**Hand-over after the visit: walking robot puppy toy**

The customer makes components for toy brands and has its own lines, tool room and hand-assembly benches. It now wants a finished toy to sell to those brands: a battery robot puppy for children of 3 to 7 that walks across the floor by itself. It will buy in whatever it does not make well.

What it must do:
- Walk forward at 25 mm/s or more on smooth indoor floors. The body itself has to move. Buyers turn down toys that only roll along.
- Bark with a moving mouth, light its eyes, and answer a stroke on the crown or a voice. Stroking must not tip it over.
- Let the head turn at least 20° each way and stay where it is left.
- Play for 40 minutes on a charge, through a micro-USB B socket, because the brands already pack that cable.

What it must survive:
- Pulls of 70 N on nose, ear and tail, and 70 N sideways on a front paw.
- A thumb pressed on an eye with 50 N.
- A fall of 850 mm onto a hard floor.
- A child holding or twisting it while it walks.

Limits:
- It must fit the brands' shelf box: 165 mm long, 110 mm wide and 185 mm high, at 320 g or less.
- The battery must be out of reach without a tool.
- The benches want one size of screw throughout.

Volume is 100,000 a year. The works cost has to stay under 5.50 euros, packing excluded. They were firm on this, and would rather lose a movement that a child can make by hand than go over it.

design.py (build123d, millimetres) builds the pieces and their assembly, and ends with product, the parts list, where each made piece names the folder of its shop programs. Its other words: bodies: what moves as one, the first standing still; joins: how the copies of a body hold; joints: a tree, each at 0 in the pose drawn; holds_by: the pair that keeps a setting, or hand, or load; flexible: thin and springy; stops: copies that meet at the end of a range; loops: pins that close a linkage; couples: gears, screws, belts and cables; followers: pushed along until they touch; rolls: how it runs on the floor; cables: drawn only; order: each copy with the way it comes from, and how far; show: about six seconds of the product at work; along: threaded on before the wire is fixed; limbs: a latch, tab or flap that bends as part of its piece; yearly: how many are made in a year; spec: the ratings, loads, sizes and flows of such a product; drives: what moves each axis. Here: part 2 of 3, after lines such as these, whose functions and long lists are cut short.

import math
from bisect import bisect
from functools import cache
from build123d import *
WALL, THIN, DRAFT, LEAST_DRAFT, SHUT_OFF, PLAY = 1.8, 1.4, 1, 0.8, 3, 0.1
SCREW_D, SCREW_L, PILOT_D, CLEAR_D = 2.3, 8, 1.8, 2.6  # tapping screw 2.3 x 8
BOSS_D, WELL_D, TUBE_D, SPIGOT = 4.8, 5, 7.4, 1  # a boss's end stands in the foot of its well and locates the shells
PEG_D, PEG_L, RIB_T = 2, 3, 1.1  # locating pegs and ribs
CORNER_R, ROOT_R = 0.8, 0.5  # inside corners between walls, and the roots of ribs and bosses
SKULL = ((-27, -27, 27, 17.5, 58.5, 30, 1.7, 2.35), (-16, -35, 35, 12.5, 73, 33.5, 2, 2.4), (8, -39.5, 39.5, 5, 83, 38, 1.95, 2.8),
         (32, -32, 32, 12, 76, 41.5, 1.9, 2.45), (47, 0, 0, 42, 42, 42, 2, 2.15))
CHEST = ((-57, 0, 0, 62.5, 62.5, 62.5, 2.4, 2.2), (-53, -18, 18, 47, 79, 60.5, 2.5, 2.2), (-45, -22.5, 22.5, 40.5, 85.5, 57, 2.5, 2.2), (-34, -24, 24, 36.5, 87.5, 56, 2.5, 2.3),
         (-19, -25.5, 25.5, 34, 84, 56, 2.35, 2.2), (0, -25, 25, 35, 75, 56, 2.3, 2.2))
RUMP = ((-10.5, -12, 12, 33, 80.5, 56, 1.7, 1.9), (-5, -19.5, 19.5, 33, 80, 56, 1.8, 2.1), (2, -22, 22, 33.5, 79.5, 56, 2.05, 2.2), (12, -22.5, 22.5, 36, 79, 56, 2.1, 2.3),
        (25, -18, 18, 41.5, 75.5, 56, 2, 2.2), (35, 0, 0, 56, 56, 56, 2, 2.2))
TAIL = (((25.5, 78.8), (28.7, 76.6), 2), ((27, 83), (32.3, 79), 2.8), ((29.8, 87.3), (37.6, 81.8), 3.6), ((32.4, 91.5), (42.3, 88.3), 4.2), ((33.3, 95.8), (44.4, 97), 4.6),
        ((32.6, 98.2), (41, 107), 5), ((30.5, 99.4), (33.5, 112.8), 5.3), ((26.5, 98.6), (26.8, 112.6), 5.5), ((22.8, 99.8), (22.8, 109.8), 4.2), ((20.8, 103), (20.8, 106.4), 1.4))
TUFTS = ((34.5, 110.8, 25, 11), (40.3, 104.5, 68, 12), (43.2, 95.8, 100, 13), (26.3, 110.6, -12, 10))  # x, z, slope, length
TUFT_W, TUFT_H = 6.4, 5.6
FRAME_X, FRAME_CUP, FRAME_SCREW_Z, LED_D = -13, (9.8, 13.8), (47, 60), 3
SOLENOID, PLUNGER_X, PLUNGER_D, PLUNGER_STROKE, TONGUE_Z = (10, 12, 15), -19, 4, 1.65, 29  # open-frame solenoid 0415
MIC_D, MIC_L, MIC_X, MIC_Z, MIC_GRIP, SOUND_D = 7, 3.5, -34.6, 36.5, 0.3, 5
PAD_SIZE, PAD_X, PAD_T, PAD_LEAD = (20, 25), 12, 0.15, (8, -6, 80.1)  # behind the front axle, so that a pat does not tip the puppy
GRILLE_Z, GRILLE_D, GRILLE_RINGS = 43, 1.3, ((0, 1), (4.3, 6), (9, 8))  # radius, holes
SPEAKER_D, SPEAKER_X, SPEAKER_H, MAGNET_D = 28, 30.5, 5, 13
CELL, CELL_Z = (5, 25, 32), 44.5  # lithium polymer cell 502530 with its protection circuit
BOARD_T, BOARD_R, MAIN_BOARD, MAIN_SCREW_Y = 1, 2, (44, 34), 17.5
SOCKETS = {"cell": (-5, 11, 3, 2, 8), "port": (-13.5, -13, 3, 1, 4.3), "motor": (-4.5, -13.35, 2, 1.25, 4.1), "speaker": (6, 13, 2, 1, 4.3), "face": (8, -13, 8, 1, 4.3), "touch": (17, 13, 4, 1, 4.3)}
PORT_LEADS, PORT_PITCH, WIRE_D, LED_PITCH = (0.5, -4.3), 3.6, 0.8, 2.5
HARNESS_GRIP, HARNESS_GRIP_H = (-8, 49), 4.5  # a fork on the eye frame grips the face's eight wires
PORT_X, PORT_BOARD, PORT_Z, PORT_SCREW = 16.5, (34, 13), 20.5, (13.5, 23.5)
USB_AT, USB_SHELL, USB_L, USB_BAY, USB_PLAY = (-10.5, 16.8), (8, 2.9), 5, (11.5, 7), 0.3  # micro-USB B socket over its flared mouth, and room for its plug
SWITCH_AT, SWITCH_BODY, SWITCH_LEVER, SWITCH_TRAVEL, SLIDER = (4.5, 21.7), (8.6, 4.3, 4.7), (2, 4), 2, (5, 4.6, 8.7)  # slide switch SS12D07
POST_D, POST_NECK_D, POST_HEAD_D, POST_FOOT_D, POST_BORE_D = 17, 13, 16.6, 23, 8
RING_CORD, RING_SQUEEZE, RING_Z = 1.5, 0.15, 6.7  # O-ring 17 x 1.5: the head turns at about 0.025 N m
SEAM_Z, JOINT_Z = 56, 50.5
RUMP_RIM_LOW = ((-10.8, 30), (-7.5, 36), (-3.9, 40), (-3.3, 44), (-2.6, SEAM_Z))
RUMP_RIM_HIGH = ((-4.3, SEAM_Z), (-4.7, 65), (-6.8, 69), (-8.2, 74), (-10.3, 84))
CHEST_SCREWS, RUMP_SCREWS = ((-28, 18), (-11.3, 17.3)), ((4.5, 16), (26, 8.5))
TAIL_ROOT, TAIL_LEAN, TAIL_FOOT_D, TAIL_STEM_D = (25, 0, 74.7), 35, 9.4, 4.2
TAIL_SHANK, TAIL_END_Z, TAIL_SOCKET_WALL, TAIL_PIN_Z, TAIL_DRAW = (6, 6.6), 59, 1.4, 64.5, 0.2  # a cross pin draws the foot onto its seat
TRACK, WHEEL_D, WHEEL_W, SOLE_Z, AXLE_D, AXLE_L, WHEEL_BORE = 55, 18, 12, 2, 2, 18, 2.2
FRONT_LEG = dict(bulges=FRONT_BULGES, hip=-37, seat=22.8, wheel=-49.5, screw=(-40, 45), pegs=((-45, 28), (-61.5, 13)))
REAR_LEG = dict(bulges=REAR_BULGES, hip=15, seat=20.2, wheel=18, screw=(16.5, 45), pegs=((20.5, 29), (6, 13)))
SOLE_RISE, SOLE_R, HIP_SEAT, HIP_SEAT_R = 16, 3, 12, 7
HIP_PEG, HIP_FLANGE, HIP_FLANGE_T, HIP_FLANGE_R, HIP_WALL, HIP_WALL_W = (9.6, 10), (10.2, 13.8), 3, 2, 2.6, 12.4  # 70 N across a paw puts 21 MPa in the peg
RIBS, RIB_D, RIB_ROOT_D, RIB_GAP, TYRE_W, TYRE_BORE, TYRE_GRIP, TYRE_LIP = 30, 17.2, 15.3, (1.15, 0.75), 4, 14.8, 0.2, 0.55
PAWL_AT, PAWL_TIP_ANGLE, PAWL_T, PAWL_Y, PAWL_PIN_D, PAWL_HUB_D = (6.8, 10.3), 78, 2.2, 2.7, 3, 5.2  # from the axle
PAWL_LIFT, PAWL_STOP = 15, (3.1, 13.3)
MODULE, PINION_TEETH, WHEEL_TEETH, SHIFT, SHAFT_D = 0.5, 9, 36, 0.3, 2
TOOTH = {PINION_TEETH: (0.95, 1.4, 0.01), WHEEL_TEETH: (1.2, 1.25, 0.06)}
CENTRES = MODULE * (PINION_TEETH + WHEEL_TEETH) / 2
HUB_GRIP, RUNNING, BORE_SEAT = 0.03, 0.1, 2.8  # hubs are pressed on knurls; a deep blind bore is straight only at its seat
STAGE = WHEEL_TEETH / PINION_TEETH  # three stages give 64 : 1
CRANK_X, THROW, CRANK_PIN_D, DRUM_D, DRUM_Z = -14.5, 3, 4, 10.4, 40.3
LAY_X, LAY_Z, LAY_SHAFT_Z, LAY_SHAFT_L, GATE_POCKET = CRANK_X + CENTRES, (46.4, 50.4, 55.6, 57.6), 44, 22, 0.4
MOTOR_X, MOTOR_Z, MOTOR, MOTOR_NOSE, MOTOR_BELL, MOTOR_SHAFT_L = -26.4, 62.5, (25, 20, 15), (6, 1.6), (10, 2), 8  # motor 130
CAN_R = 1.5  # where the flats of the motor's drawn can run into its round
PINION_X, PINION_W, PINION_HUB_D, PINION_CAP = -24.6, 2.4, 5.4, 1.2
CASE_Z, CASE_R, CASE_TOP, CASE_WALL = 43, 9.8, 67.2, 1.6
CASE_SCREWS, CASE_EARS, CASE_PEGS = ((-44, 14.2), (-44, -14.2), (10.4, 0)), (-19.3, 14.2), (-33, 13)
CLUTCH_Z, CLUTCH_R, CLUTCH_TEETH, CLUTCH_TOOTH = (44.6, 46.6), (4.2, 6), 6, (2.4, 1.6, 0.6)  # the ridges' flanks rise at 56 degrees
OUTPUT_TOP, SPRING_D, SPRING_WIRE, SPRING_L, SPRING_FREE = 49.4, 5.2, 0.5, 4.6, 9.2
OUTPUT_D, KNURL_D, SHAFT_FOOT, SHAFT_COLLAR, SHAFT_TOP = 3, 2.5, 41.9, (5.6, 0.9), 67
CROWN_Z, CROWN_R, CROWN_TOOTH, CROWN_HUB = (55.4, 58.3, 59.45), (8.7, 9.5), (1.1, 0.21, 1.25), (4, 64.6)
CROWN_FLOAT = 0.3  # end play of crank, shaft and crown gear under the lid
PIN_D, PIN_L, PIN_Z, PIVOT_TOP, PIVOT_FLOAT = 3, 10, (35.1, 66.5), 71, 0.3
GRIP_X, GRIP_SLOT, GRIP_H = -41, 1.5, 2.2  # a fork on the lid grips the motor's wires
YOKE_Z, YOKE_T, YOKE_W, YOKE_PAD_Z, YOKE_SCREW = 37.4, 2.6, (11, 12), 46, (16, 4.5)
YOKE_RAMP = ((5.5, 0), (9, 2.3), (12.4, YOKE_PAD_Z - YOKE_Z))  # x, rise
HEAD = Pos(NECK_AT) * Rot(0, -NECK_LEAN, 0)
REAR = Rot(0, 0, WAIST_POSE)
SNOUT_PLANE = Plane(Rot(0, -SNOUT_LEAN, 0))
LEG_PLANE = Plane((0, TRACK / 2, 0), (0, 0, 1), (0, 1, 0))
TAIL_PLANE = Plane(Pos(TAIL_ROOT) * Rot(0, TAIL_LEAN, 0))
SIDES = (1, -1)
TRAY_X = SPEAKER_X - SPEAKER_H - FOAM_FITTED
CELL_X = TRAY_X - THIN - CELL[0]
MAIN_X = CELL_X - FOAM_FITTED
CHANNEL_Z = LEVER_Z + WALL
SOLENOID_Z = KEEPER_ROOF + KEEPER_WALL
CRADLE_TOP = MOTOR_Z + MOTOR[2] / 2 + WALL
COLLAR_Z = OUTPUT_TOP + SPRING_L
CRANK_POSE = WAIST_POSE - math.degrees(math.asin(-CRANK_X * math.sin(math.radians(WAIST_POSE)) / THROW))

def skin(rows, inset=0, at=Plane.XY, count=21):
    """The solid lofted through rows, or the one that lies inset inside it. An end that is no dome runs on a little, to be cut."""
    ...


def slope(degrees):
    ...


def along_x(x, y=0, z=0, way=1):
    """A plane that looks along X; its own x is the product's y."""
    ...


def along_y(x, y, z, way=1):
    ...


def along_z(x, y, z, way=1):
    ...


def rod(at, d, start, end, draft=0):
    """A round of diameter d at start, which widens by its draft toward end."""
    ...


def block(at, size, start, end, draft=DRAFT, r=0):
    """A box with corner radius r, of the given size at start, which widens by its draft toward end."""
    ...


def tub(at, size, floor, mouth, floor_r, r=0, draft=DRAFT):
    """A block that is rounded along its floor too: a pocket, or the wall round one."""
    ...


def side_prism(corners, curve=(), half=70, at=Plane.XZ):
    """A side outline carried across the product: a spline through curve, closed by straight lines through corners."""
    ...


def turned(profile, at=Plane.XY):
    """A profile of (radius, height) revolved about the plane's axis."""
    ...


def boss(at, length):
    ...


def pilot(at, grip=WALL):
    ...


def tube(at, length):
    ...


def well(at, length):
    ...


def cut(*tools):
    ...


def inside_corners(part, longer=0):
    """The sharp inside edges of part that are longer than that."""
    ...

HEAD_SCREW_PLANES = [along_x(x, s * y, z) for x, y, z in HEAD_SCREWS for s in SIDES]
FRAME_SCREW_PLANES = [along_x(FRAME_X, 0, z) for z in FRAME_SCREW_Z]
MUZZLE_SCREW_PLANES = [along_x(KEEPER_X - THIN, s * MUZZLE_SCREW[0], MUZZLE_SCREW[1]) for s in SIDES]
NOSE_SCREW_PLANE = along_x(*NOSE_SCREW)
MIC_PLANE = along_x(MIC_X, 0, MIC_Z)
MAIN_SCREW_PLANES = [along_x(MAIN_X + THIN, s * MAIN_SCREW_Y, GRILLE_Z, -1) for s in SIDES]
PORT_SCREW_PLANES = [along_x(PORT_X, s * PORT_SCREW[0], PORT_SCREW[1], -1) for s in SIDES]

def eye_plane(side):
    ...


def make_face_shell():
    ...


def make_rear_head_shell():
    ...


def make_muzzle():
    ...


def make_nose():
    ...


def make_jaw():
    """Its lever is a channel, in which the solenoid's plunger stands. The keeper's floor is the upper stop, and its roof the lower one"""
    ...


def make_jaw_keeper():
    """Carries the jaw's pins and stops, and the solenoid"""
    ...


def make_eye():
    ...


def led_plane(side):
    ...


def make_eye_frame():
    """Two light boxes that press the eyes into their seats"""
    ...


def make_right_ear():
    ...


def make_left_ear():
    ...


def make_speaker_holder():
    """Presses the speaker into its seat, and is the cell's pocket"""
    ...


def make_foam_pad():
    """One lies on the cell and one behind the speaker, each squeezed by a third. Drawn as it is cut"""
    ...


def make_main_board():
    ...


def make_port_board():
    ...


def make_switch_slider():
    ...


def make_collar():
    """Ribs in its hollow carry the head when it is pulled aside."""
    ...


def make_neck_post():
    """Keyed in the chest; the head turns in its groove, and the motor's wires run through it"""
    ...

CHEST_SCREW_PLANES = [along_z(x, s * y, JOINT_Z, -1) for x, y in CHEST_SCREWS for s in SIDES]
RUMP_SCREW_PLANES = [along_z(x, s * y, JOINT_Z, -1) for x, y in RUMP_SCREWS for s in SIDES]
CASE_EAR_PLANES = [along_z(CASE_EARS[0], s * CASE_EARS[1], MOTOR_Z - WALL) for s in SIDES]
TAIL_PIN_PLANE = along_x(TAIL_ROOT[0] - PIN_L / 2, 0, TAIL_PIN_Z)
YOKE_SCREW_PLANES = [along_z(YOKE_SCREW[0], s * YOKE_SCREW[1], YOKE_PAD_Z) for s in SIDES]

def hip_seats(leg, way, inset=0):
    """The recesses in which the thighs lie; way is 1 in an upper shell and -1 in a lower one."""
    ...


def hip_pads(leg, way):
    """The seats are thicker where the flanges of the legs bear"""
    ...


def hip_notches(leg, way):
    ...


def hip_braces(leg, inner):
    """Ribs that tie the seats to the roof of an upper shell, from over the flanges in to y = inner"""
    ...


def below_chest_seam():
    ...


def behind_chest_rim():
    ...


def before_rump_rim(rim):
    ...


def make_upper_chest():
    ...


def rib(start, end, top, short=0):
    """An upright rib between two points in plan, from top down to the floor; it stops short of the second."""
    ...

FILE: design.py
def make_lower_chest():
    with BuildPart() as saddle:  # a bulkhead between the shoulders, in which the motor end of the gearbox lies
        add(block(along_z(MOTOR_X - 10, 0, MOTOR_Z - 2.5), (RIB_T, 54), 0, -26, LEAST_DRAFT))
        low = SEAM_Z - HIP_FLANGE[1] / 2 - 0.3
        clear = [(13.5, MOTOR_Z), (13.8, MOTOR_Z - 3), (16.5, low), (30, low), (30, MOTOR_Z)]  # room for the legs' flanges
        cut(*[side_prism([(s * y, z) for y, z in clear], at=along_x(0)) for s in SIDES])
        cut(motor_can(WALL, MOTOR_X - MOTOR[0], MOTOR_X))
    top = MOTOR_Z - WALL - 0.3
    flank_rib = rib(CASE_EARS, (CASE_EARS[0], 27), top)
    wells = [tube(Plane((x, s * y, JOINT_Z), (CASE_EARS[0] - x, s * (CASE_EARS[1] - y), 0), (0, 0, -1)), 20) for x, y in CHEST_SCREWS for s in SIDES]  # each faces its post
    with BuildPart() as posts:  # ribs tie each post of the gearbox to the flank and to two screw wells
        add([boss(CASE_EAR_PLANES[0].rotated((0, 0, -90)), 28), *[rod(p, TUBE_D - PLAY, -SPIGOT, 20, LEAST_DRAFT) for p in CHEST_SCREW_PLANES[::2]]])
        add([flank_rib, *[rib(CASE_EARS, screw, top, TUBE_D / 2 - 0.4) for screw in CHEST_SCREWS]])
        fillet(inside_corners(posts.part, 5), ROOT_R)
        mirror(about=Plane.XZ)
    with BuildPart() as room:
        add(skin(CHEST, WALL))
        cut(saddle.part, flank_rib, flank_rib.mirror(Plane.XZ), *wells)
        fillet(room.edges(Select.NEW).filter_by(lambda edge: edge.length > 5), ROOT_R)
        cut(*hip_seats(FRONT_LEG, -1, WALL), posts.part)
        cut(*hip_pads(FRONT_LEG, -1))
    with BuildPart() as shell:
        add(skin(CHEST))
        add(below_chest_seam(), mode=Mode.INTERSECT)
        cut(behind_chest_rim(), *hip_seats(FRONT_LEG, -1))
        add(block(along_z(CASE_EARS[0], 0, SEAM_Z - 1), (12.6, 44), 0, 7, -DRAFT))  # stock for the posts and ribs that stand above the seam
        cut(room.part)
        cut(*hip_notches(FRONT_LEG, -1), *[well(p, 20) for p in CHEST_SCREW_PLANES], *[pilot(p) for p in CASE_EAR_PLANES])
    return shell.part


def tail_hole(grown=0):
    """The shank's corners key the tail"""
    return block(along_z(TAIL_ROOT[0], 0, TAIL_PIN_Z), [v + 2 * grown for v in TAIL_SHANK], 0, 14, LEAST_DRAFT, 2 + grown)


def make_upper_rump():
    pivot = along_z(0, 0, PIVOT_TOP + PIVOT_FLOAT)
    depth = PIN_Z[1] + PIN_L + 0.3 - pivot.origin.Z
    with BuildPart() as room:
        add(skin(RUMP, WALL))
        cut(*hip_seats(REAR_LEG, 1, WALL), rod(pivot, PIN_D + 4, 0, 10, DRAFT), *[boss(p, 32) for p in RUMP_SCREW_PLANES])
        cut(*hip_pads(REAR_LEG, 1), *hip_braces(REAR_LEG, 10))
        cut(block(along_z(TAIL_ROOT[0] + 2, 0, TAIL_PIN_Z), (TAIL_SHANK[0] + 2 * TAIL_SOCKET_WALL + 4.6, TAIL_SHANK[1] + 2 * TAIL_SOCKET_WALL), 0, 14, LEAST_DRAFT, 2.5))  # the tail's socket
    with BuildPart() as shell:
        add(skin(RUMP))
        split(bisect_by=Plane.XY.offset(SEAM_Z))
        cut(before_rump_rim(RUMP_RIM_HIGH), *hip_seats(REAR_LEG, 1))
        cut(rod(TAIL_PLANE, TAIL_FOOT_D + 4, 0, 3))  # the flat on which the tail's foot stands
        cut(room.part)
        add([boss(p, SEAM_Z - JOINT_Z) for p in RUMP_SCREW_PLANES])
        cut(rod(TAIL_PIN_PLANE, PIN_D + PLAY, -1, PIN_L + PLAY))
        cut(tail_hole(), *hip_notches(REAR_LEG, 1), *[pilot(p) for p in RUMP_SCREW_PLANES])
        cut(turned([(0, -0.1), (PIN_D / 2 + 0.5, -0.1), ((PIN_D + PLAY) / 2 + depth * slope(LEAST_DRAFT), 0.3), ((PIN_D + PLAY) / 2, depth), (0, depth)], pivot))
    return shell.part


def make_lower_rump():
    with BuildPart() as room:
        add(skin(RUMP, WALL))
        cut(*hip_seats(REAR_LEG, -1, WALL), *[tube(p, 20) for p in RUMP_SCREW_PLANES], *[boss(p, 12) for p in YOKE_SCREW_PLANES])
        cut(rod(along_z(0, 0, YOKE_Z), PIN_D + 4, 0, -5, DRAFT), *hip_pads(REAR_LEG, -1))  # the boss bears the yoke and the lower waist pin
        cut(block(along_z(YOKE_SCREW[0], 0, YOKE_PAD_Z - 0.3), (RIB_T, 44), 0, -10, LEAST_DRAFT))  # ties the yoke's bosses to each other and to the hips
    with BuildPart() as shell:
        add(skin(RUMP))
        split(bisect_by=Plane.XY.offset(SEAM_Z), keep=Keep.BOTTOM)
        cut(before_rump_rim(RUMP_RIM_LOW), *hip_seats(REAR_LEG, -1))
        cut(room.part)
        cut(*hip_notches(REAR_LEG, -1), *[well(p, 20) for p in RUMP_SCREW_PLANES], *[pilot(p, YOKE_T) for p in YOKE_SCREW_PLANES])
        cut(shaft_bore(PIN_D + 2 * PLAY, 0, YOKE_Z - PIN_Z[0], along_z(0, 0, YOKE_Z, -1)))
    return shell.part


def tail_eye(start=0):
    """The hole in the tail's shank: narrower than its pin, and a little higher"""
    return rod(along_x(TAIL_PIN_PLANE.origin.X, 0, TAIL_PIN_Z + TAIL_DRAW / 2), PIN_D - 2 * TAIL_DRAW, start, PIN_L)


def make_tail():
    stem, foot = TAIL_STEM_D / 2, TAIL_FOOT_D / 2
    with BuildPart() as shank:
        add(block(along_z(TAIL_ROOT[0], 0, TAIL_END_Z), TAIL_SHANK, 1, 20, 0, 2))
        add(block(along_z(TAIL_ROOT[0], 0, TAIL_END_Z), [v - 1.2 for v in TAIL_SHANK], 0, 1, math.degrees(math.atan(0.6)), 1.4))
        split(bisect_by=TAIL_PLANE.offset(0.2), keep=Keep.BOTTOM)
        cut(tail_eye())
    with BuildPart() as tail:
        for inner, outer, half in TAIL:
            a, b = Vector(inner[0], 0, inner[1]), Vector(outer[0], 0, outer[1])
            with BuildSketch(Plane((a + b) / 2, (0, 1, 0), (b - a).cross(Vector(0, 1, 0)))):
                with BuildLine():
                    Spline(*[(half * math.cos(k * math.pi / 6), (b - a).length / 2 * math.sin(k * math.pi / 6)) for k in range(12)], periodic=True)
                make_face()
        loft()
        for x, z, lean, length in TUFTS:
            rows = ((-length / 2, 0, 0, 0, 0, 0, 2, 2), (-1, -TUFT_H / 2, TUFT_H / 2, -TUFT_W / 2, TUFT_W / 2, 0, 2, 2), (length / 2, 0, 0, 0, 0, 0, 2, 2))
            add(skin(rows, 0, Plane(Pos(x, 0, z) * Rot(90, 0, -lean)), 9))
        add(turned([(0, 0), (foot, 0), (foot, 0.7), (foot - 1.7, 1.5), (stem, 2.8), (stem, 4), (stem - 0.5, 6), (0, 6)], TAIL_PLANE))
        add(shank.part)
    return tail.part


# ======== Legs. Each is built as the right one.


def bulge(rows, inset):
    """Thigh, shin or paw; with inset, the room in it."""
    full = []
    for k, (z, x0, x1, deep, proud) in enumerate(rows):
        side, end = (inset * 1.08, 0) if x1 > x0 else (0, -inset if k else inset)
        full.append((z + end, x0 + side, x1 - side, side - deep, proud - side, 0, 2.1, 2.1))
    return skin(tuple(full), 0, LEG_PLANE, 11)


def leg_body(leg, inset=0):
    """Three bulges on a sole that rises from the wheel like a flat cone."""
    sole, rise = SOLE_Z + inset, 20 * slope(SOLE_RISE)
    with BuildPart() as body:
        for rows in leg["bulges"]:
            add(bulge(rows, inset))
        cut(turned([(0, sole), (20, sole + rise), (20, -5), (0, -5)], along_z(leg["wheel"], TRACK / 2, 0)))
        rim = body.faces().filter_by(GeomType.CONE)[0].outer_wire().edges().filter_by(GeomType.LINE, reverse=True)
        fillet([edge for edge in rim if edge.length > 1], SOLE_R - inset)
    return body.part


def leg_plane(x, z, way, y=0):
    return along_y(x, TRACK / 2 + y, z, way)


def wheel_room(leg, way):
    """Wider at the rim than between the axle's bosses."""
    hub, rim, side = BOSS_D / 2 + 0.5, WHEEL_D / 2 + 0.6, WHEEL_W / 2
    return turned([(0, side + 0.3), (hub, side + 0.3), (hub + 0.3, side + 0.7), (rim, side + 0.7), (rim + 0.4, -1), (0, -1)], leg_plane(leg["wheel"], WHEEL_D / 2, way))


def hip_plane(leg):
    """The face of the body's seat, on which the thigh bears."""
    return along_y(leg["hip"], leg["seat"] - PLAY, SEAM_Z)


def hip_peg(hip):
    """A square peg with a flange. The body's shells close in the groove and pinch the peg's two crests"""
    (wide, high), back = [v / 2 for v in HIP_PEG], -HIP_WALL - PLAY
    with BuildPart() as peg:
        add(block(hip, HIP_FLANGE, back, back - HIP_FLANGE_T, -DRAFT, HIP_FLANGE_R))
        chamfer(peg.faces().sort_by(Axis.Y)[-1].edges(), 0.3)
        with BuildSketch(hip):
            Polygon((-wide, PLAY / 2 - high), (0, -high - 0.02), (wide, PLAY / 2 - high), (wide, high - PLAY / 2), (0, high + 0.02), (-wide, high - PLAY / 2), align=None)
        extrude(amount=back - 1)
    return peg.part


def leg_screw_planes(leg):
    """One screw closes the thigh; the other, in the hip's peg, makes both halves carry a side load"""
    return [leg_plane(x, z, -1, -0.5) for x, z in (leg["screw"], (leg["hip"], SEAM_Z))]


def pawl_plane(way, at=PAWL_AT):
    return leg_plane(REAR_LEG["wheel"] + at[0], WHEEL_D / 2 + at[1], way)


def leg_half(leg, way):
    """way is 1 for the outer half, which has the pegs, and -1 for the inner one. Seam and pegs are cemented"""
    axle, screws, hip = leg_plane(leg["wheel"], WHEEL_D / 2, way), leg_screw_planes(leg), hip_plane(leg)
    pegs, pivot = [leg_plane(x, z, way) for x, z in leg["pegs"]], pawl_plane(way)
    with BuildPart() as room:
        add(leg_body(leg, WALL))
        cut(rod(axle, BOSS_D, WHEEL_W / 2 + 0.3, 14, DRAFT), *[rod(p, PEG_D + 2, 0, 14, DRAFT) for p in pegs], *[boss(p, 12) if way > 0 else tube(p, 12) for p in screws])
        if leg is REAR_LEG:
            cut(rod(pivot, PAWL_HUB_D - 0.2, PAWL_Y + PAWL_T + 0.2 if way > 0 else 0.2 - PAWL_Y, 14, LEAST_DRAFT))
        if leg is REAR_LEG and way > 0:
            cut(rod(pawl_plane(way, PAWL_STOP), PEG_D, PAWL_Y, 14, LEAST_DRAFT))  # keeps the pawl from falling over when the toy is upside down
    with BuildPart() as half:
        add(leg_body(leg))
        split(bisect_by=leg_plane(0, 0, way))
        if way < 0:
            add(block(hip, HIP_FLANGE, 0, TRACK / 2 - hip.origin.Y - 0.6, DRAFT, HIP_FLANGE_R))  # bears on the body's seat
        cut(room.part)
        cut(wheel_room(leg, way), turned([(0, WHEEL_W / 2), (AXLE_D / 2 + 0.4, WHEEL_W / 2), ((AXLE_D + PLAY) / 2, WHEEL_W / 2 + 0.7), ((AXLE_D + PLAY) / 2, AXLE_L / 2 + 0.2), (0, AXLE_L / 2 + 0.2)], axle))
        if way > 0:
            add([*[boss(p, 1) for p in screws], *[turned([(0, 0), (PEG_D / 2, 0), (PEG_D / 2, 0.3 - PEG_L), (PEG_D / 2 - 0.3, -PEG_L), (0, -PEG_L)], p) for p in pegs]])
            cut(*[pilot(p) for p in screws])
            if leg is REAR_LEG:  # the pawl's pin runs on into a socket of the inner half
                r, root = PAWL_PIN_D / 2, PAWL_Y + PAWL_T + 0.3
                add(turned([(0, 0.5), (r - 0.4, 0.5), (r, 0.9), (r, root), (0, root)], pivot))
        else:
            add([hip_peg(hip), *[rod(p, TUBE_D, -SPIGOT, -0.5, LEAST_DRAFT) for p in screws]])
            cut(*[well(p, 14) for p in screws], *[rod(p, PEG_D + PLAY, -1, PEG_L + 0.2) for p in pegs])
            if leg is REAR_LEG:
                add(rod(pivot, PAWL_HUB_D - 0.2, 0.2 - PAWL_Y, 0, LEAST_DRAFT))
                cut(rod(pivot, PAWL_PIN_D + PLAY, -PAWL_Y, 0))
    return half.part


@cache
def make_front_right_outer_leg():
    return leg_half(FRONT_LEG, 1)


@cache
def make_front_right_inner_leg():
    return leg_half(FRONT_LEG, -1)


@cache
def make_rear_right_outer_leg():
    return leg_half(REAR_LEG, 1)


@cache
def make_rear_right_inner_leg():
    return leg_half(REAR_LEG, -1)


def make_front_left_outer_leg():
    return mirror(make_front_right_outer_leg(), Plane.XZ)


def make_front_left_inner_leg():
    return mirror(make_front_right_inner_leg(), Plane.XZ)


def make_rear_left_outer_leg():
    return mirror(make_rear_right_outer_leg(), Plane.XZ)


def make_rear_left_inner_leg():
    return mirror(make_rear_right_inner_leg(), Plane.XZ)


def wheel_coring(radius, way, mouth):
    hub = AXLE_D / 2 + 1.4
    return turned([(hub, way * 0.9), (radius, way * 0.9), (radius + 0.1, way * mouth), (hub - 0.1, way * mouth)])


def make_front_wheel():
    r, half = WHEEL_D / 2, WHEEL_W / 2
    with BuildPart() as wheel:
        with BuildSketch(Plane.XZ):
            with BuildLine():
                ThreePointArc((r - 2.6, -half), (r, 0), (r - 2.6, half))
                Polyline((r - 2.6, half), (WHEEL_BORE / 2, half), (WHEEL_BORE / 2, -half), (r - 2.6, -half))
            make_face()
        revolve(axis=Axis.Z)
        cut(*[wheel_coring(r - 3.8, way, half + 1) for way in SIDES])
    return wheel.part


def make_rear_wheel():
    """The ribs on its outer shoulder are the ratchet; a lip on the inner one keeps the tyre on"""
    r, half, seat, bore = RIB_D / 2, WHEEL_W / 2, TYRE_BORE / 2, WHEEL_BORE / 2
    with BuildPart() as wheel:
        add(turned([(bore, -half), (seat - 0.7, -half), (seat + TYRE_LIP, -TYRE_W / 2 - 0.6), (seat + TYRE_LIP, -TYRE_W / 2), (seat, -TYRE_W / 2), (seat, TYRE_W / 2),
                    (r, TYRE_W / 2), (r, half - 1.6), (r - 1.4, half), (bore, half)]))
        with BuildSketch(Plane.XY.offset(TYRE_W / 2)):
            with PolarLocations(0, RIBS, PAWL_TIP_ANGLE):
                Polygon((RIB_ROOT_D / 2, -RIB_GAP[1] / 2), (r + 0.1, -RIB_GAP[0] / 2), (r + 0.1, RIB_GAP[0] / 2), (RIB_ROOT_D / 2, RIB_GAP[1] / 2), align=None)
        extrude(amount=half, mode=Mode.SUBTRACT)
        cut(*[wheel_coring(seat - 1.8, way, half + 1) for way in SIDES])
    return wheel.part


def make_tyre():
    with BuildPart() as tyre:
        with BuildSketch(Plane.XZ):
            with BuildLine():
                ThreePointArc((WHEEL_D / 2 - 0.5, -TYRE_W / 2), (WHEEL_D / 2, 0), (WHEEL_D / 2 - 0.5, TYRE_W / 2))
                Polyline((WHEEL_D / 2 - 0.5, TYRE_W / 2), (TYRE_BORE / 2 - TYRE_GRIP, TYRE_W / 2), (TYRE_BORE / 2 - TYRE_GRIP, -TYRE_W / 2), (WHEEL_D / 2 - 0.5, -TYRE_W / 2))
            make_face()
        revolve(axis=Axis.Z)
    return tyre.part


def make_pawl():
    """Drawn about the wheel's axle. Its ramp rides over the ribs going forward; its square nose locks them going back"""
    def at(radius, back):
        a = math.radians(PAWL_TIP_ANGLE)
        return radius * math.cos(a) + back * math.sin(a), radius * math.sin(a) - back * math.cos(a)

    tip = RIB_ROOT_D / 2 + 0.3
    with BuildPart() as pawl:
        with BuildSketch():
            Polygon(at(tip, -0.38), at(tip, -0.1), at(tip + 1, 0.85), (PAWL_AT[0], PAWL_AT[1] - 1.6), (PAWL_AT[0], PAWL_AT[1] + 1.6), at(tip + 3.2, -0.6), align=None)
            with Locations(PAWL_AT):
                Circle(PAWL_HUB_D / 2)
                Circle(PAWL_PIN_D / 2 + PLAY, mode=Mode.SUBTRACT)
        extrude(amount=PAWL_T)
    return pawl.part


# ======== Drive. Gears are built about their own axis, at the height at which they run


def teeth(count, phase=0):
    """An involute gear's outline, 20 degrees; pinions are shifted out and wheels in. phase is in pitches."""
    shift = SHIFT if count == PINION_TEETH else -SHIFT
    pitch = MODULE * count / 2
    base = pitch * math.cos(math.radians(20))
    addendum, dedendum, backlash = TOOTH[count]
    tip, root = pitch + MODULE * (shift + addendum), pitch + MODULE * (shift - dedendum)

    def flank(r, tooth, side):
        lean = math.acos(min(base / r, 1))
        half = (MODULE * (math.pi / 2 + 2 * shift * slope(20)) - backlash) / (2 * pitch) + slope(20) - math.radians(20) - math.tan(lean) + lean
        a = 2 * math.pi * (tooth + phase) / count + side * half
        return r * math.cos(a), r * math.sin(a)

    with BuildSketch() as outline:
        with BuildLine():
            for k in range(count):
                ThreePointArc(flank(base, k, -1), flank((base + tip) / 2, k, -1), flank(tip, k, -1))
                Line(flank(tip, k, -1), flank(tip, k, 1))
                ThreePointArc(flank(tip, k, 1), flank((base + tip) / 2, k, 1), flank(base, k, 1))
                Polyline(flank(base, k, 1), flank(root, k, 1), flank(root, k + 1, -1), flank(base, k + 1, -1))
        make_face()
    return outline.face()


def gear(count, low, high, phase=0):
    return Solid.extrude(teeth(count, phase).moved(Pos(0, 0, low)), (0, 0, high - low))


def shaft_bore(d, low, high, at=Plane.XY, blind=True):
    """A bore with a lead-in at its low end; a deep blind one has draft up to its seat."""
    r, seat = d / 2, [(d / 2, high - BORE_SEAT)] if blind and high - low > BORE_SEAT + 1.5 else []
    mouth_r = r + len(seat) * (high - low - BORE_SEAT) * slope(LEAST_DRAFT)
    return turned([(0, low), (mouth_r + 0.2, low), (mouth_r, low + 0.3), *seat, (r, high), (0, high)], at)


def face_teeth(count, radii, z, size):
    """Radial ridges on a face; size is (width at the foot, width at the top, height)."""
    foot, top, high = size
    with BuildPart() as ridge:
        with BuildSketch(along_x(radii[0], 0, z)):
            Polygon((-foot / 2, 0), (foot / 2, 0), (top / 2, high), (-top / 2, high), align=None)
        extrude(amount=radii[1] - radii[0])
    return [ridge.part.moved(Rot(0, 0, 360 * k / count)) for k in range(count)]


def make_motor_pinion():
    """Only the plain hub grips; it is pressed on until the shaft meets its cap."""
    depth = MOTOR_X + MOTOR_SHAFT_L - PINION_X
    with BuildPart() as pinion:
        add([gear(PINION_TEETH, 0, PINION_W, 0.25), rod(Plane.XY, PINION_HUB_D, PINION_W, depth + PINION_CAP, -DRAFT)])
        cut(shaft_bore(SHAFT_D + RUNNING, 0, PINION_W), shaft_bore(SHAFT_D - HUB_GRIP, PINION_W - 0.3, depth, blind=False) & rod(Plane.XY, SHAFT_D + RUNNING, 0, depth))
    return pinion.part


def make_crown_gear():
    """Its long hub keeps it from tipping away from the motor's pinion."""
    (low, disc, root), (hub_d, top) = CROWN_Z, CROWN_HUB
    with BuildPart() as crown:
        add([gear(PINION_TEETH, low, disc, 0.5), rod(Plane.XY, 2 * CROWN_R[1] + 0.1, disc, root), rod(Plane.XY, hub_d, top, root, DRAFT)])
        add(face_teeth(WHEEL_TEETH, CROWN_R, root, CROWN_TOOTH))
        cut(shaft_bore(SHAFT_D + RUNNING, low, top, blind=False))
    return crown.part


def make_lay_gear():
    low, hub, wheel, top = LAY_Z
    with BuildPart() as lay:
        add([gear(PINION_TEETH, low, hub), rod(Plane.XY, 5.9, hub, wheel, DRAFT), gear(WHEEL_TEETH, wheel, top)])
        cut(shaft_bore(SHAFT_D + RUNNING, low, top, blind=False))
        cut(turned([(4, top), (4.3, top - GATE_POCKET), (6.7, top - GATE_POCKET), (7, top)]))  # sinks the gate's stub: it has 1.1 of room under the crown gear
    return lay.part


def make_output_gear():
    (foot, top, high), (inner, outer) = CLUTCH_TOOTH, CLUTCH_R
    with BuildPart() as output:
        add(gear(WHEEL_TEETH, CLUTCH_Z[1], OUTPUT_TOP))
        cut(shaft_bore(OUTPUT_D + RUNNING, CLUTCH_Z[1], OUTPUT_TOP), *face_teeth(CLUTCH_TEETH, (inner - 0.2, outer + 0.4), CLUTCH_Z[1], (foot + 0.06, top, high + 0.05)))
    return output.part


def make_crank():
    """Clutch disc, journal and pin in one: the drum bears in the case just over the yoke, so a twist of the body does not bend the shaft."""
    pin, face = CRANK_PIN_D / 2, CLUTCH_Z[1]
    with BuildPart() as crank:
        add([rod(Plane.XY, 2 * CLUTCH_R[1] + 1.2, *CLUTCH_Z), rod(Plane.XY, DRUM_D, DRUM_Z, CLUTCH_Z[0], LEAST_DRAFT)])
        chamfer(crank.edges().sort_by(Axis.Z)[0], 0.2)
        add(face_teeth(CLUTCH_TEETH, CLUTCH_R, face, CLUTCH_TOOTH))
        add(turned([(0, YOKE_Z), (pin - 0.4, YOKE_Z), (pin, YOKE_Z + 0.4), (pin, DRUM_Z + 0.2), (0, DRUM_Z + 0.2)], along_z(THROW, 0, 0)))
        cut(turned([(2.75, DRUM_Z + 2.4), (3.75, DRUM_Z + 2.4), (3.82, face), (2.68, face)]))  # cores the drum
        cut(shaft_bore(KNURL_D - HUB_GRIP, 0, face - SHAFT_FOOT + 0.3, along_z(0, 0, face, -1), blind=False))
    return crank.part


def output_shaft_profile():
    """The knurled end passes freely through spring and gear, and is pressed into the crank up to its shoulder."""
    knurl, journal, top, collar = KNURL_D / 2, OUTPUT_D / 2, SHAFT_D / 2, SHAFT_COLLAR[0] / 2
    return [(0, SHAFT_FOOT), (knurl - 0.3, SHAFT_FOOT), (knurl, SHAFT_FOOT + 0.3), (knurl, CLUTCH_Z[1]), (journal, CLUTCH_Z[1]), (journal, COLLAR_Z), (collar, COLLAR_Z),
            (collar, COLLAR_Z + SHAFT_COLLAR[1]), (journal + 0.3, COLLAR_Z + SHAFT_COLLAR[1]), (journal + 0.2, CROWN_Z[0]), (top, CROWN_Z[0]), (top, SHAFT_TOP - 0.3), (top - 0.3, SHAFT_TOP), (0, SHAFT_TOP)]


def make_output_shaft():
    with BuildPart() as shaft:
        add(turned(output_shaft_profile()))
    return shaft.part


CASE_SCREW_PLANES = [along_z(x, y, MOTOR_Z) for x, y in CASE_SCREWS]
CASE_PEG_PLANES = [along_z(CASE_PEGS[0], s * CASE_PEGS[1], MOTOR_Z) for s in SIDES]


def chamber(z, grown):
    """The room of the gears, from the parting to z."""
    return tub(along_z((CRANK_X + LAY_X) / 2, 0, 0), (CENTRES + 2 * (CASE_R + grown), 2 * (CASE_R + grown)), z, MOTOR_Z, CORNER_R + grown, CASE_R + grown - 0.5)


def motor_can(grown, start, end):
    with BuildPart() as can:
        with BuildSketch(along_x(start, 0, MOTOR_Z)) as section:
            Circle(MOTOR[1] / 2 + grown)
            Rectangle(2 * MOTOR[1], MOTOR[2] + 2 * grown, mode=Mode.INTERSECT)
            fillet(section.vertices().filter_by(lambda corner: abs(corner.Y) > 1), CAN_R + grown)
        extrude(amount=end - start)
    return can.part


def motor_cradle(way, grown):
    """The room of the motor's can, or, grown, the wall round it."""
    back = MOTOR_X - MOTOR[0]
    with BuildPart() as cradle:
        add(motor_can(grown + 0.03, back - 3, MOTOR_X + 3))
        add(block(along_z((back + MOTOR_X) / 2, 0, MOTOR_Z, way), (MOTOR[0] + 2 * grown + 0.3, 30), 0, 10, -LEAST_DRAFT), mode=Mode.INTERSECT)
        if not grown:
            ends = cradle.edges().filter_by(lambda edge: edge.bounding_box().size.X < 1 and abs(edge.center().Z - MOTOR_Z) > 1)
            fillet(ends, CORNER_R)
    return cradle.part


def motor_seats():
    """The bearings of the motor's nose and end bell."""
    axis = along_x(MOTOR_X, 0, MOTOR_Z)
    return [rod(axis, MOTOR_NOSE[0] + PLAY / 2, -1, 3.5), rod(axis, MOTOR_BELL[0] + PLAY, -MOTOR[0] + 1, -MOTOR[0] - 3)]


def gearbox_half(way):
    """The gear chamber and the motor's cradle; way is 1 for the lid and -1 for the case."""
    far = CASE_TOP if way > 0 else CASE_Z
    with BuildPart() as half:
        add([chamber(far, CASE_WALL), motor_cradle(way, WALL - 0.03)])
        add(block(along_z(MOTOR_X + 4, 0, MOTOR_Z, way), (10, MOTOR[1] + 2), WALL + 1, 0))  # the web between them
        add(case_flange(way))
        cut(chamber(far - way * THIN, 0), motor_cradle(way, 0))
        cut(*motor_seats())
    return half.part

def case_flange(way):
    """It runs along the motor from the screws to the gear chamber; the lid's stops short of the case's ears."""
    (x, y), end = CASE_SCREWS[0], CASE_EARS[0] - (3.2 if way > 0 else 0)
    with BuildPart() as flange:
        with BuildSketch(Plane.XY.offset(MOTOR_Z)):
            with Locations(*CASE_SCREWS):
                Circle(3)
            with Locations(((x + end) / 2, 0)):
                Rectangle(end - x, 2 * y + 2.4)
        extrude(amount=way * WALL)
    return flange.solids()


def make_gearbox_case():
    floor, thrust, pivot = CASE_Z + THIN, CLUTCH_Z[0], along_z(0, 0, 0)
    with BuildPart() as case:
        add(gearbox_half(-1))
        add([block(along_z(CASE_EARS[0] - 1, s * (CASE_EARS[1] - 2.6), MOTOR_Z), (9, 11), -WALL, 0, 0, 1.5) for s in SIDES])
        cut(chamber(floor, 0))
        fillet(inside_corners(case.part, 15), ROOT_R)
        add([rod(p, BOSS_D, -8.5, 0, DRAFT) for p in CASE_SCREW_PLANES])
        add([turned([(0, 0), (PEG_D / 2, 0), (PEG_D / 2, WALL - 0.3), (PEG_D / 2 - 0.3, WALL), (0, WALL)], p) for p in CASE_PEG_PLANES])
        add(block(along_z(LAY_X / 2 + 0.3, 0, 0), (9.4, 5.4), LAY_Z[0] - 0.2, floor, DRAFT, 2.4))
        fillet(inside_corners(case.part).filter_by_position(Axis.Z, floor - 0.1, floor + 0.1), ROOT_R)
        add(rod(pivot, PIN_D + 4, YOKE_Z + YOKE_T + 0.1, CASE_Z, DRAFT))
        add(rod(along_z(CRANK_X, 0, 0), DRUM_D + 2 * WALL, DRUM_Z + 0.2, thrust, DRAFT))  # bears the crank, and so keeps the crown gear up in mesh
        fillet(inside_corners(case.part).filter_by_position(Axis.Z, CASE_Z - 0.1, CASE_Z + 0.1), CORNER_R)
        cut(*[pilot(p) for p in CASE_SCREW_PLANES], *[rod(p, CLEAR_D, -1, 3) for p in CASE_EAR_PLANES])
        cut(rod(along_z(CRANK_X, 0, 0), DRUM_D + 2 * PLAY, DRUM_Z, thrust, LEAST_DRAFT), shaft_bore(SHAFT_D + 0.04, 0, LAY_Z[0] - 0.2 - LAY_SHAFT_Z, along_z(LAY_X, 0, LAY_Z[0] - 0.2, -1)))
        cut(shaft_bore(PIN_D + PLAY, YOKE_Z + YOKE_T + 0.1, PIN_Z[0] + PIN_L + 0.3))
    return case.part


def make_gearbox_lid():
    roof, low = CASE_TOP - THIN, (CROWN_HUB[1] + CROWN_FLOAT, CROWN_Z[2] + CROWN_TOOTH[2] + 0.5)
    with BuildPart() as lid:
        add(gearbox_half(1))
        add([rod(Plane.XY, PIN_D + 4, PIVOT_TOP, CASE_TOP, DRAFT), rod(along_z(CRANK_X, 0, 0), SHAFT_D + 3, SHAFT_TOP + 0.4 + THIN, CASE_TOP, DRAFT)])
        add([block(along_z(GRIP_X, s * (GRIP_SLOT + THIN) / 2, CRADLE_TOP), (2.4, THIN), 0, GRIP_H, 0) for s in SIDES])
        add([rod(along_z(x, 0, 0), SHAFT_D + 2.2, z, roof, DRAFT) for x, z in zip((CRANK_X, LAY_X), low)])
        add(block(along_z(LAY_X + 2.6, 0, 0), (1.8, THIN), LAY_Z[3] + 0.2, roof))  # holds the lay gear down
        cut(*[rod(p, CLEAR_D, -1, 3) for p in CASE_SCREW_PLANES], *[rod(p, PEG_D + PLAY, -1, 3) for p in CASE_PEG_PLANES])
        cut(shaft_bore(SHAFT_D + RUNNING, low[0], SHAFT_TOP + 0.4, along_z(CRANK_X, 0, 0)), shaft_bore(SHAFT_D + 0.04, low[1], LAY_SHAFT_Z + LAY_SHAFT_L + 0.2, along_z(LAY_X, 0, 0)))
        cut(shaft_bore(PIN_D + PLAY, 0, PIVOT_TOP - PIN_Z[1], along_z(0, 0, PIVOT_TOP, -1)))
        cut(block(along_z(MOTOR_X - MOTOR[0] + 4, 0, MOTOR_Z), (5, 11), 6, 12, 0, 1))  # the motor's terminals and capacitor
    return lid.part


def yoke_side(grown=0):
    """The yoke's middle line in side view: it climbs from under the crank to its pad in the rump."""
    ramp = [(x - grown * 0.45, YOKE_Z + YOKE_T / 2 + grown + rise) for x, rise in YOKE_RAMP]
    return [(-60, ramp[0][1]), *ramp, (60, ramp[-1][1])]


def make_waist_yoke():
    with BuildPart() as yoke:
        with BuildSketch(Plane.XY.offset(YOKE_Z)):
            with Locations(((CRANK_X - THROW + 8) / 2, 0)):
                SlotCenterToCenter(8 - CRANK_X + THROW, YOKE_W[0])
            with Locations((4, 0)):
                RectangleRounded(18, YOKE_W[1], 4)
            with Locations((YOKE_SCREW[0] - 1.3, 0)):
                RectangleRounded(10, 2 * YOKE_SCREW[1] + 7, 3)
            with Locations((CRANK_X, 0)):
                SlotCenterToCenter(2 * THROW + 0.6, CRANK_PIN_D + 2 * PLAY, mode=Mode.SUBTRACT)
            Circle(PIN_D / 2 + PLAY, mode=Mode.SUBTRACT)
            with Locations(*[(p.origin.X, p.origin.Y) for p in YOKE_SCREW_PLANES]):
                Circle(CLEAR_D / 2, mode=Mode.SUBTRACT)
        extrude(amount=YOKE_PAD_Z + YOKE_T - YOKE_Z)
        add(side_prism(yoke_side(YOKE_T / 2) + yoke_side(-YOKE_T / 2)[::-1]), mode=Mode.INTERSECT)
    return yoke.part


def make_clutch_spring():
    with BuildPart() as spring:
        with BuildSketch():
            Circle(SPRING_D / 2)
            Circle(SPRING_D / 2 - SPRING_WIRE, mode=Mode.SUBTRACT)
        extrude(amount=SPRING_L)
    return spring.part


# ======== Bought parts


def make_screw():
    r = SCREW_D / 2
    with BuildPart() as screw:
        add(turned([(0, -SCREW_L), (0.25, -SCREW_L), (r, 1.84 - SCREW_L), (r, 0), (2.2, 0), (2.2, 1), (1.45, 1.9), (0, 1.9)]))
        with BuildSketch(Plane.XY.offset(0.8)):
            Rectangle(2.4, 0.6)
            Rectangle(0.6, 2.4)
        extrude(amount=2, mode=Mode.SUBTRACT)
    return screw.part


def dowel(d, length):
    with BuildPart() as pin:
        Cylinder(d / 2, length, align=(Align.CENTER, Align.CENTER, Align.MIN))
        chamfer(pin.edges().filter_by(GeomType.CIRCLE), d / 10)
    return pin.part


def make_friction_ring():
    with BuildPart() as ring:
        Torus((POST_D + RING_CORD) / 2, RING_CORD / 2)
    return ring.part


TERMINALS = [(MOTOR_X - MOTOR[0] + 3.5, s * 3.5, MOTOR_Z + MOTOR[2] / 2) for s in SIDES]


def make_motor():
    axis = along_x(MOTOR_X, 0, MOTOR_Z)
    with BuildPart() as motor:
        add(motor_can(0, MOTOR_X - MOTOR[0], MOTOR_X))
        fillet(motor.edges().filter_by(Axis.X, reverse=True), CORNER_R)  # the edges of the drawn can and of the end cap
        add([rod(axis, MOTOR_NOSE[0], 0, MOTOR_NOSE[1]), rod(axis, MOTOR_BELL[0], -MOTOR[0], -MOTOR[0] - MOTOR_BELL[1])])
        add([block(along_z(*t), (1.8, 0.6), 0, 2.5, 0) for t in TERMINALS])
        cut(rod(axis, SHAFT_D + 0.06, -MOTOR[0] - 1, 3))
    return motor.part


def make_motor_shaft():
    return dowel(SHAFT_D, MOTOR[0] + 0.9 + MOTOR_SHAFT_L)


def make_capacitor():
    """A 100 nF disc, soldered across the motor's terminals."""
    with BuildPart() as capacitor:
        with BuildSketch(Plane.XY):
            Circle(2)
        extrude(amount=1.8)
        add(rod(along_y(0, 0, 0.9), 0.5, -3.2, 3.2))
    return capacitor.part


def make_solenoid():
    with BuildPart() as solenoid:
        Box(*SOLENOID, align=(Align.CENTER, Align.CENTER, Align.MIN))
        fillet(solenoid.edges().filter_by(Axis.X), 1)  # the bends of its frame
        Cylinder((PLUNGER_D + PLAY) / 2, SOLENOID[2] - 4, align=(Align.CENTER, Align.CENTER, Align.MIN), mode=Mode.SUBTRACT)
    return solenoid.part


def make_plunger():
    """Its spring holds the mouth shut; drawn in, it lets the jaw drop by its own weight."""
    with BuildPart() as plunger:
        Cylinder(PLUNGER_D / 2, SOLENOID_Z + SOLENOID[2] - 4 - PLUNGER_STROKE - CHANNEL_Z, align=(Align.CENTER, Align.CENTER, Align.MIN))
        fillet(plunger.edges().sort_by(Axis.Z)[0], PLUNGER_D / 2 - 0.1)
    return plunger.part


def make_speaker():
    r = SPEAKER_D / 2
    with BuildPart() as speaker:
        add(turned([(0, -0.8), (r - 3, -0.8), (r - 1.5, 0), (r, 0), (r, -2), (MAGNET_D / 2, -2.8), (MAGNET_D / 2, -SPEAKER_H), (0, -SPEAKER_H)]))
    return speaker.part


def make_cell():
    with BuildPart() as cell:
        Box(CELL[1], CELL[2], CELL[0], align=(Align.CENTER, Align.CENTER, Align.MIN))
        fillet(cell.edges().filter_by(Axis.Y), 1.5)
    return cell.part


def make_microphone():
    with BuildPart() as microphone:
        Cylinder(MIC_D / 2, MIC_L, align=(Align.CENTER, Align.CENTER, Align.MIN))
    return microphone.part


def make_led():
    with BuildPart() as led:
        add(turned([(0, 0), (1.9, 0), (1.9, 1), (LED_D / 2, 1), (LED_D / 2, 3.66), (1.2, 4.6), (0.15, 5.16), (0, 5.16)]))
        add([block(along_z(s * LED_PITCH / 2, 0, 0), (0.5, 0.5), -4, 0, 0) for s in SIDES])
    return led.part


def make_touch_pad():
    with BuildPart() as pad:
        add(skin(SKULL, WALL + 0.02, SNOUT_PLANE))
        add(block(along_z(PAD_X, 0, 70), PAD_SIZE, 0, 20, 0, 2), mode=Mode.INTERSECT)
        cut(skin(SKULL, WALL + 0.02 + PAD_T, SNOUT_PLANE))
    return pad.part


def make_usb_socket():
    with BuildPart() as usb:
        add(block(Plane.XY, USB_SHELL, 0, USB_L, 0, 0.8))
        cut(block(Plane.XY, (6.9, 1.85), 1.4, USB_L + 1, 0, 0.6))
        add(block(Plane.XY, (5, 0.6), 1, USB_L - 0.8, 0))
    return usb.part


def make_switch():
    with BuildPart() as switch:
        Box(*SWITCH_BODY, align=(Align.CENTER, Align.CENTER, Align.MIN))
        cut(block(Plane.XY, (SWITCH_LEVER[0] + SWITCH_TRAVEL, SWITCH_LEVER[0] + 0.1), 1.5, SWITCH_BODY[2] + 1, 0))
    return switch.part


def make_switch_lever():
    with BuildPart() as lever:
        add(block(Plane.XY, [SWITCH_LEVER[0]] * 2, 1.55, SWITCH_BODY[2] + SWITCH_LEVER[1], 0))
    return lever.part


# ======== Places

WHEELS = [Pos(leg["wheel"], s * TRACK / 2, WHEEL_D / 2) for leg in (FRONT_LEG, REAR_LEG) for s in SIDES]  # front right, front left, rear right, rear left
WHEELS[2:] = [REAR * place for place in WHEELS[2:]]
OUTWARD = [Rot(-90, 0, 0) * Rot(0, 0, -2 * PAWL_TIP_ANGLE), Rot(90, 0, 0)]  # turn a wheel's ribs outward, with a gap under the pawl
OUTPUT, LAY = Pos(CRANK_X, 0, 0), Pos(LAY_X, 0, 0)
CRANK_TURN, LAY_TURN, CROWN_TURN, ROTOR_TURN = [Rot(0, 0, CRANK_POSE * (-STAGE) ** k) for k in range(4)]
MAIN = HEAD * along_x(MAIN_X, 0, CELL_Z, -1).location * Rot(0, 0, 180)
PORT = HEAD * along_x(PORT_X - BOARD_T, 0, PORT_Z).location
SWITCH = HEAD * along_x(PORT_X, *SWITCH_AT).location
SWITCH_ON = Pos(SWITCH_TRAVEL / 2, 0, 0)


def screws_at(frame, planes, grip=WALL):
    return [frame * p.offset(grip).location for p in planes]


LEG_SCREWS = [frame * along_y(p.origin.X, s * (p.origin.Y - WALL), p.origin.Z, -s).location
              for leg, frame in ((FRONT_LEG, Pos()), (REAR_LEG, REAR)) for s in SIDES for p in leg_screw_planes(leg)]
SCREWS = {"case": screws_at(Pos(), CASE_SCREW_PLANES), "ears": screws_at(Pos(), CASE_EAR_PLANES), "chest": screws_at(Pos(), CHEST_SCREW_PLANES), "legs": LEG_SCREWS,
          "yoke": screws_at(REAR, YOKE_SCREW_PLANES, YOKE_T), "rump": screws_at(REAR, RUMP_SCREW_PLANES), "nose": screws_at(HEAD, [NOSE_SCREW_PLANE]),
          "muzzle": screws_at(HEAD, MUZZLE_SCREW_PLANES, 2 * THIN), "frame": screws_at(HEAD, FRAME_SCREW_PLANES, THIN), "main": screws_at(HEAD, MAIN_SCREW_PLANES, THIN + BOARD_T),
          "port": screws_at(HEAD, PORT_SCREW_PLANES, BOARD_T), "head": screws_at(HEAD, HEAD_SCREW_PLANES)}

if __name__ == "__main__":
    screw, eye, led, axle, pin = make_screw(), make_eye(), make_led(), dowel(AXLE_D, AXLE_L), dowel(PIN_D, PIN_L)
    front_wheel, rear_wheel, tyre, pawl, foam = make_front_wheel(), make_rear_wheel(), make_tyre(), make_pawl(), make_foam_pad()
    assembly = Compound(children=[
        Pos() * make_lower_chest(),  # Lower chest-1
        Pos() * make_upper_chest(),  # Upper chest-1
        REAR * make_lower_rump(),  # Lower rump-1
        REAR * make_upper_rump(),  # Upper rump-1
        REAR * make_tail(),  # Tail-1
        REAR * TAIL_PIN_PLANE.location * pin,  # Tail pin-1
        REAR * make_waist_yoke(),  # Waist yoke-1
        Pos() * make_front_right_outer_leg(),  # Front right outer leg-1
        Pos() * make_front_right_inner_leg(),  # Front right inner leg-1
        Pos() * make_front_left_outer_leg(),  # Front left outer leg-1
        Pos() * make_front_left_inner_leg(),  # Front left inner leg-1
        REAR * make_rear_right_outer_leg(),  # Rear right outer leg-1
        REAR * make_rear_right_inner_leg(),  # Rear right inner leg-1
        REAR * make_rear_left_outer_leg(),  # Rear left outer leg-1
        REAR * make_rear_left_inner_leg(),  # Rear left inner leg-1
        *[place * Rot(90, 0, 0) * Pos(0, 0, -AXLE_L / 2) * axle for place in WHEELS],  # Axle
        *[place * turn * front_wheel for place, turn in zip(WHEELS[:2], OUTWARD)],  # Front wheel
        *[place * turn * rear_wheel for place, turn in zip(WHEELS[2:], OUTWARD)],  # Rear wheel
        *[place * turn * tyre for place, turn in zip(WHEELS[2:], OUTWARD)],  # Tyre
        *[place * Pos(0, y, 0) * Rot(90, 0, 0) * pawl for place, y in zip(WHEELS[2:], (PAWL_Y + PAWL_T, -PAWL_Y))],  # Pawl
        Pos() * make_gearbox_case(),  # Gearbox case-1
        Pos() * make_gearbox_lid(),  # Gearbox lid-1
        Pos() * make_motor(),  # Motor-1
        along_x(MOTOR_X - MOTOR[0] - 0.9, 0, MOTOR_Z).location * make_motor_shaft(),  # Motor shaft-1
        Pos(TERMINALS[0][0], 0, TERMINALS[0][2]) * make_capacitor(),  # Motor capacitor-1
        along_x(PINION_X, 0, MOTOR_Z).location * ROTOR_TURN * make_motor_pinion(),  # Motor pinion-1
        OUTPUT * CROWN_TURN * make_crown_gear(),  # Crown gear-1
        LAY * LAY_TURN * make_lay_gear(),  # Lay gear-1
        LAY * Pos(0, 0, LAY_SHAFT_Z) * dowel(SHAFT_D, LAY_SHAFT_L),  # Lay shaft-1
        OUTPUT * make_output_shaft(),  # Output shaft-1
        OUTPUT * CRANK_TURN * make_output_gear(),  # Output gear-1
        OUTPUT * Pos(0, 0, OUTPUT_TOP) * make_clutch_spring(),  # Clutch spring-1
        OUTPUT * CRANK_TURN * make_crank(),  # Crank-1
        *[Pos(0, 0, z) * pin for z in PIN_Z],  # Waist pin
        HEAD * make_neck_post(),  # Neck post-1
        HEAD * make_collar(),  # Collar-1
        HEAD * Pos(0, 0, RING_Z) * make_friction_ring(),  # Friction ring-1
        HEAD * make_face_shell(),  # Face shell-1
        HEAD * make_rear_head_shell(),  # Rear head shell-1
        HEAD * make_muzzle(),  # Muzzle-1
        HEAD * make_nose(),  # Nose-1
        HEAD * make_jaw(),  # Jaw-1
        HEAD * make_jaw_keeper(),  # Jaw keeper-1
        HEAD * Pos(PLUNGER_X, 0, SOLENOID_Z) * make_solenoid(),  # Jaw solenoid-1
        HEAD * Pos(PLUNGER_X, 0, CHANNEL_Z) * make_plunger(),  # Jaw plunger-1
        HEAD * MIC_PLANE.location * make_microphone(),  # Microphone-1
        *[HEAD * eye_plane(s).location * eye for s in SIDES],  # Eye
        HEAD * make_eye_frame(),  # Eye frame-1
        *[HEAD * led_plane(s).offset(-1).location * led for s in SIDES],  # Eye LED
        HEAD * make_right_ear(),  # Right ear-1
        HEAD * make_left_ear(),  # Left ear-1
        HEAD * make_touch_pad(),  # Touch pad-1
        HEAD * along_x(SPEAKER_X, 0, GRILLE_Z).location * make_speaker(),  # Speaker-1
        HEAD * make_speaker_holder(),  # Speaker holder-1
        HEAD * along_x(CELL_X, 0, CELL_Z).location * make_cell(),  # Cell-1
        *[HEAD * along_x(x, 0, GRILLE_Z).location * foam for x in (MAIN_X, TRAY_X)],  # Foam pad
        MAIN * make_main_board(),  # Main board-1
        PORT * make_port_board(),  # Port board-1
        HEAD * along_x(PORT_X, *USB_AT).location * make_usb_socket(),  # USB socket-1
        SWITCH * make_switch(),  # Power switch-1
        SWITCH * SWITCH_ON * make_switch_lever(),  # Power switch lever-1
        SWITCH * SWITCH_ON * Pos(0, 0, SWITCH_BODY[2] + 0.2) * make_switch_slider(),  # Switch slider-1
        *[place * screw for places in SCREWS.values() for place in places],  # Screw
    ])


# ======== The product

LILAC, PINK, BLUE, BLACK, NATURAL = "#bf9fe0 plastic", "#f9c0bd plastic", "#22b0f0 plastic", "black plastic", "#f2efe4 plastic"
ACETAL = "acetal (POM)"
MOTOR_NAME = "brushed DC motor 130 with knurled shaft, 3.7 V, 9000 rpm, 0.6 mN m"
SWITCH_NAME = "slide switch SS12D07, SPDT, 2 mm travel with detent, 0.5 A"
SOLENOID_NAME = "open-frame pull solenoid 0415 with return spring, 3.7 V, 12 ohm, 2 mm stroke, 0.15 N"
LEG_NAMES = [f"{end} {side}" for end in ("Front", "Rear") for side in ("right", "left")]
WHEEL_NAMES = ["Front wheel-1", "Front wheel-2", "Rear wheel-1", "Rear wheel-2"]


def made(material, finish, *names):
    return {name: {"folder": name.lower().replace(" ", "_"), "material": material, "finish": finish} for name in names}


def point(frame, *at):
    return list((frame * Pos(*at)).position)


def way(frame, *along):
    return list((frame * Pos(*along)).position - frame.position)


def screws(*groups):
    sites = [group for group, places in SCREWS.items() for _ in places]
    return [f"Screw-{k + 1}" for k, group in enumerate(sites) if group in groups]


def leg_copies(k):
    return [f"{LEG_NAMES[k]} outer leg-1", f"{LEG_NAMES[k]} inner leg-1", f"Axle-{k + 1}", *screws("legs")[2 * k:2 * k + 2]]


def put(copies, source=None, travel=None):
    return {"put": copies if isinstance(copies, list) else [copies], **({"from": source, "travel": travel} if source else {})}


def group(name, *steps):
    return {"group": name, "steps": list(steps)}


UP, DOWN, AHEAD, BACK, NECK_UP = [0, 0, 1], [0, 0, -1], way(HEAD, -1, 0, 0), way(HEAD, 1, 0, 0), way(HEAD, 0, 0, 1)


def leg_group(k):
    outer, inner, axle, *pair = leg_copies(k)
    frame, s = REAR if k > 1 else Pos(), SIDES[k % 2]
    inward, wheel = way(frame, 0, -s, 0), WHEEL_NAMES[k]
    if k < 2:
        running = [put(wheel, inward, 25)]
    else:
        running = [group(f"wheel {k - 1}", put(wheel), put(f"Tyre-{k - 1}", inward, 12)), put(f"@wheel {k - 1}", inward, 25), put(f"Pawl-{k - 1}", inward, 15)]
    return group(f"{LEG_NAMES[k].lower()} leg", put(outer), put(axle, inward, 25), *running, put(inner, inward, 25), put(pair, inward, 20))


def wheel_joint(k):
    frame = REAR if k > 1 else Pos()
    name = f"{LEG_NAMES[k].lower()} wheel"
    return {"name": name, "type": "hinge", "on": "rump" if k > 1 else "chest", "moves": name, "at": list(WHEELS[k].position), "axis": way(frame, 0, -1, 0)}


def pawl_joint(k):
    name = f"{LEG_NAMES[k].lower()} pawl"
    return {"name": name, "type": "hinge", "on": "rump", "moves": name, "at": point(WHEELS[k], PAWL_AT[0], SIDES[k % 2] * (PAWL_Y + PAWL_T / 2), PAWL_AT[1]), "axis": way(REAR, 0, 1, 0), "range": [0, PAWL_LIFT]}


def lead(colour, *stops):
    """A wire through stops in the head's frame: a point, a direction, and the body if it is not the head."""
    return {"d": WIRE_D, "finish": f"{colour} plastic", "through": [[body[0] if body else "head", point(HEAD, *at), way(HEAD, *along)] for at, along, *body in stops]}


def plug(name, k):
    """Wire k leaves its socket on the main board."""
    u, v, ways, pitch, height = SOCKETS[name]
    y, z = -u - math.copysign(pitch, v) * (k - (ways - 1) / 2), CELL_Z + v
    return [((MAIN_X - BOARD_T - out, y, z), (-1, 0, 0)) for out in (0, height + 1.5)]


def motor_lead(k, colour):
    """A service loop in the head, then down the neck post and through the grip on the gearbox."""
    s, (x, y, z) = SIDES[1 - k], TERMINALS[1 - k]
    loop = [((x, 12 + s / 2, z), along) for x, z, along in ((6, 44, (0, 0, 1)), (6, 64, (0, 0, 1)), (2.5, 68, (-1, 0, 0)), (-1, 64, (0, 0, -1)), (-1, 40, (0, 0, -1)))]
    wire = lead(colour, *plug("motor", k), *loop, ((0, s, 17), (0, 0, -1)), ((0, s, 1), (0, 0, -1), "chest"))
    wire["through"] += [["chest", [GRIP_X, s * GRIP_SLOT / 4, CRADLE_TOP + GRIP_H / 2], [-1, 0, 0]], ["chest", [x + 0.9, y, z + 2], [-1, s * 0.6, -0.1]]]
    return wire


def over_the_top(name, k, y):
    """From its socket round the top edges of main board and cell, to y."""
    stops, top = plug(name, k), CELL_Z + CELL[2] / 2 + 3
    (x, start, z), _ = stops[-1]
    return [*stops, ((x - (top - z) / 2, start, (z + top) / 2), (0, 0, 1)), ((x, start, top), (1, 0, 0)), ((MAIN_X - 0.7, y, top), (1, 0, 0))]


def face_harness(k):
    """Its service loop lets the head's shells lie open side by side while it is plugged in; it ends in the fork on the eye frame."""
    stops = plug("face", k)
    y, (fork_y, fork_z) = stops[0][0][1], HARNESS_GRIP
    fork = (FRAME_X + THIN + WIRE_D * (k // 2 + 1), fork_y + (k % 2 - 0.5) * GRIP_SLOT / 2)
    loop = [((x, y, z), along) for x, z, along in ((7, 26, (0, 0, -1)), (4, 21, (-1, 0, 0)), (1, 26, (0, 0, 1)), (1, 66, (0, 0, 1)), (-3.5, 71, (-1, 0, 0)), (-8, 66, (0, 0, -1)))]
    return [*stops, *loop, ((*fork, fork_z + 2), (0, 0, -1)), ((*fork, fork_z - 2), (0, 0, -1))]
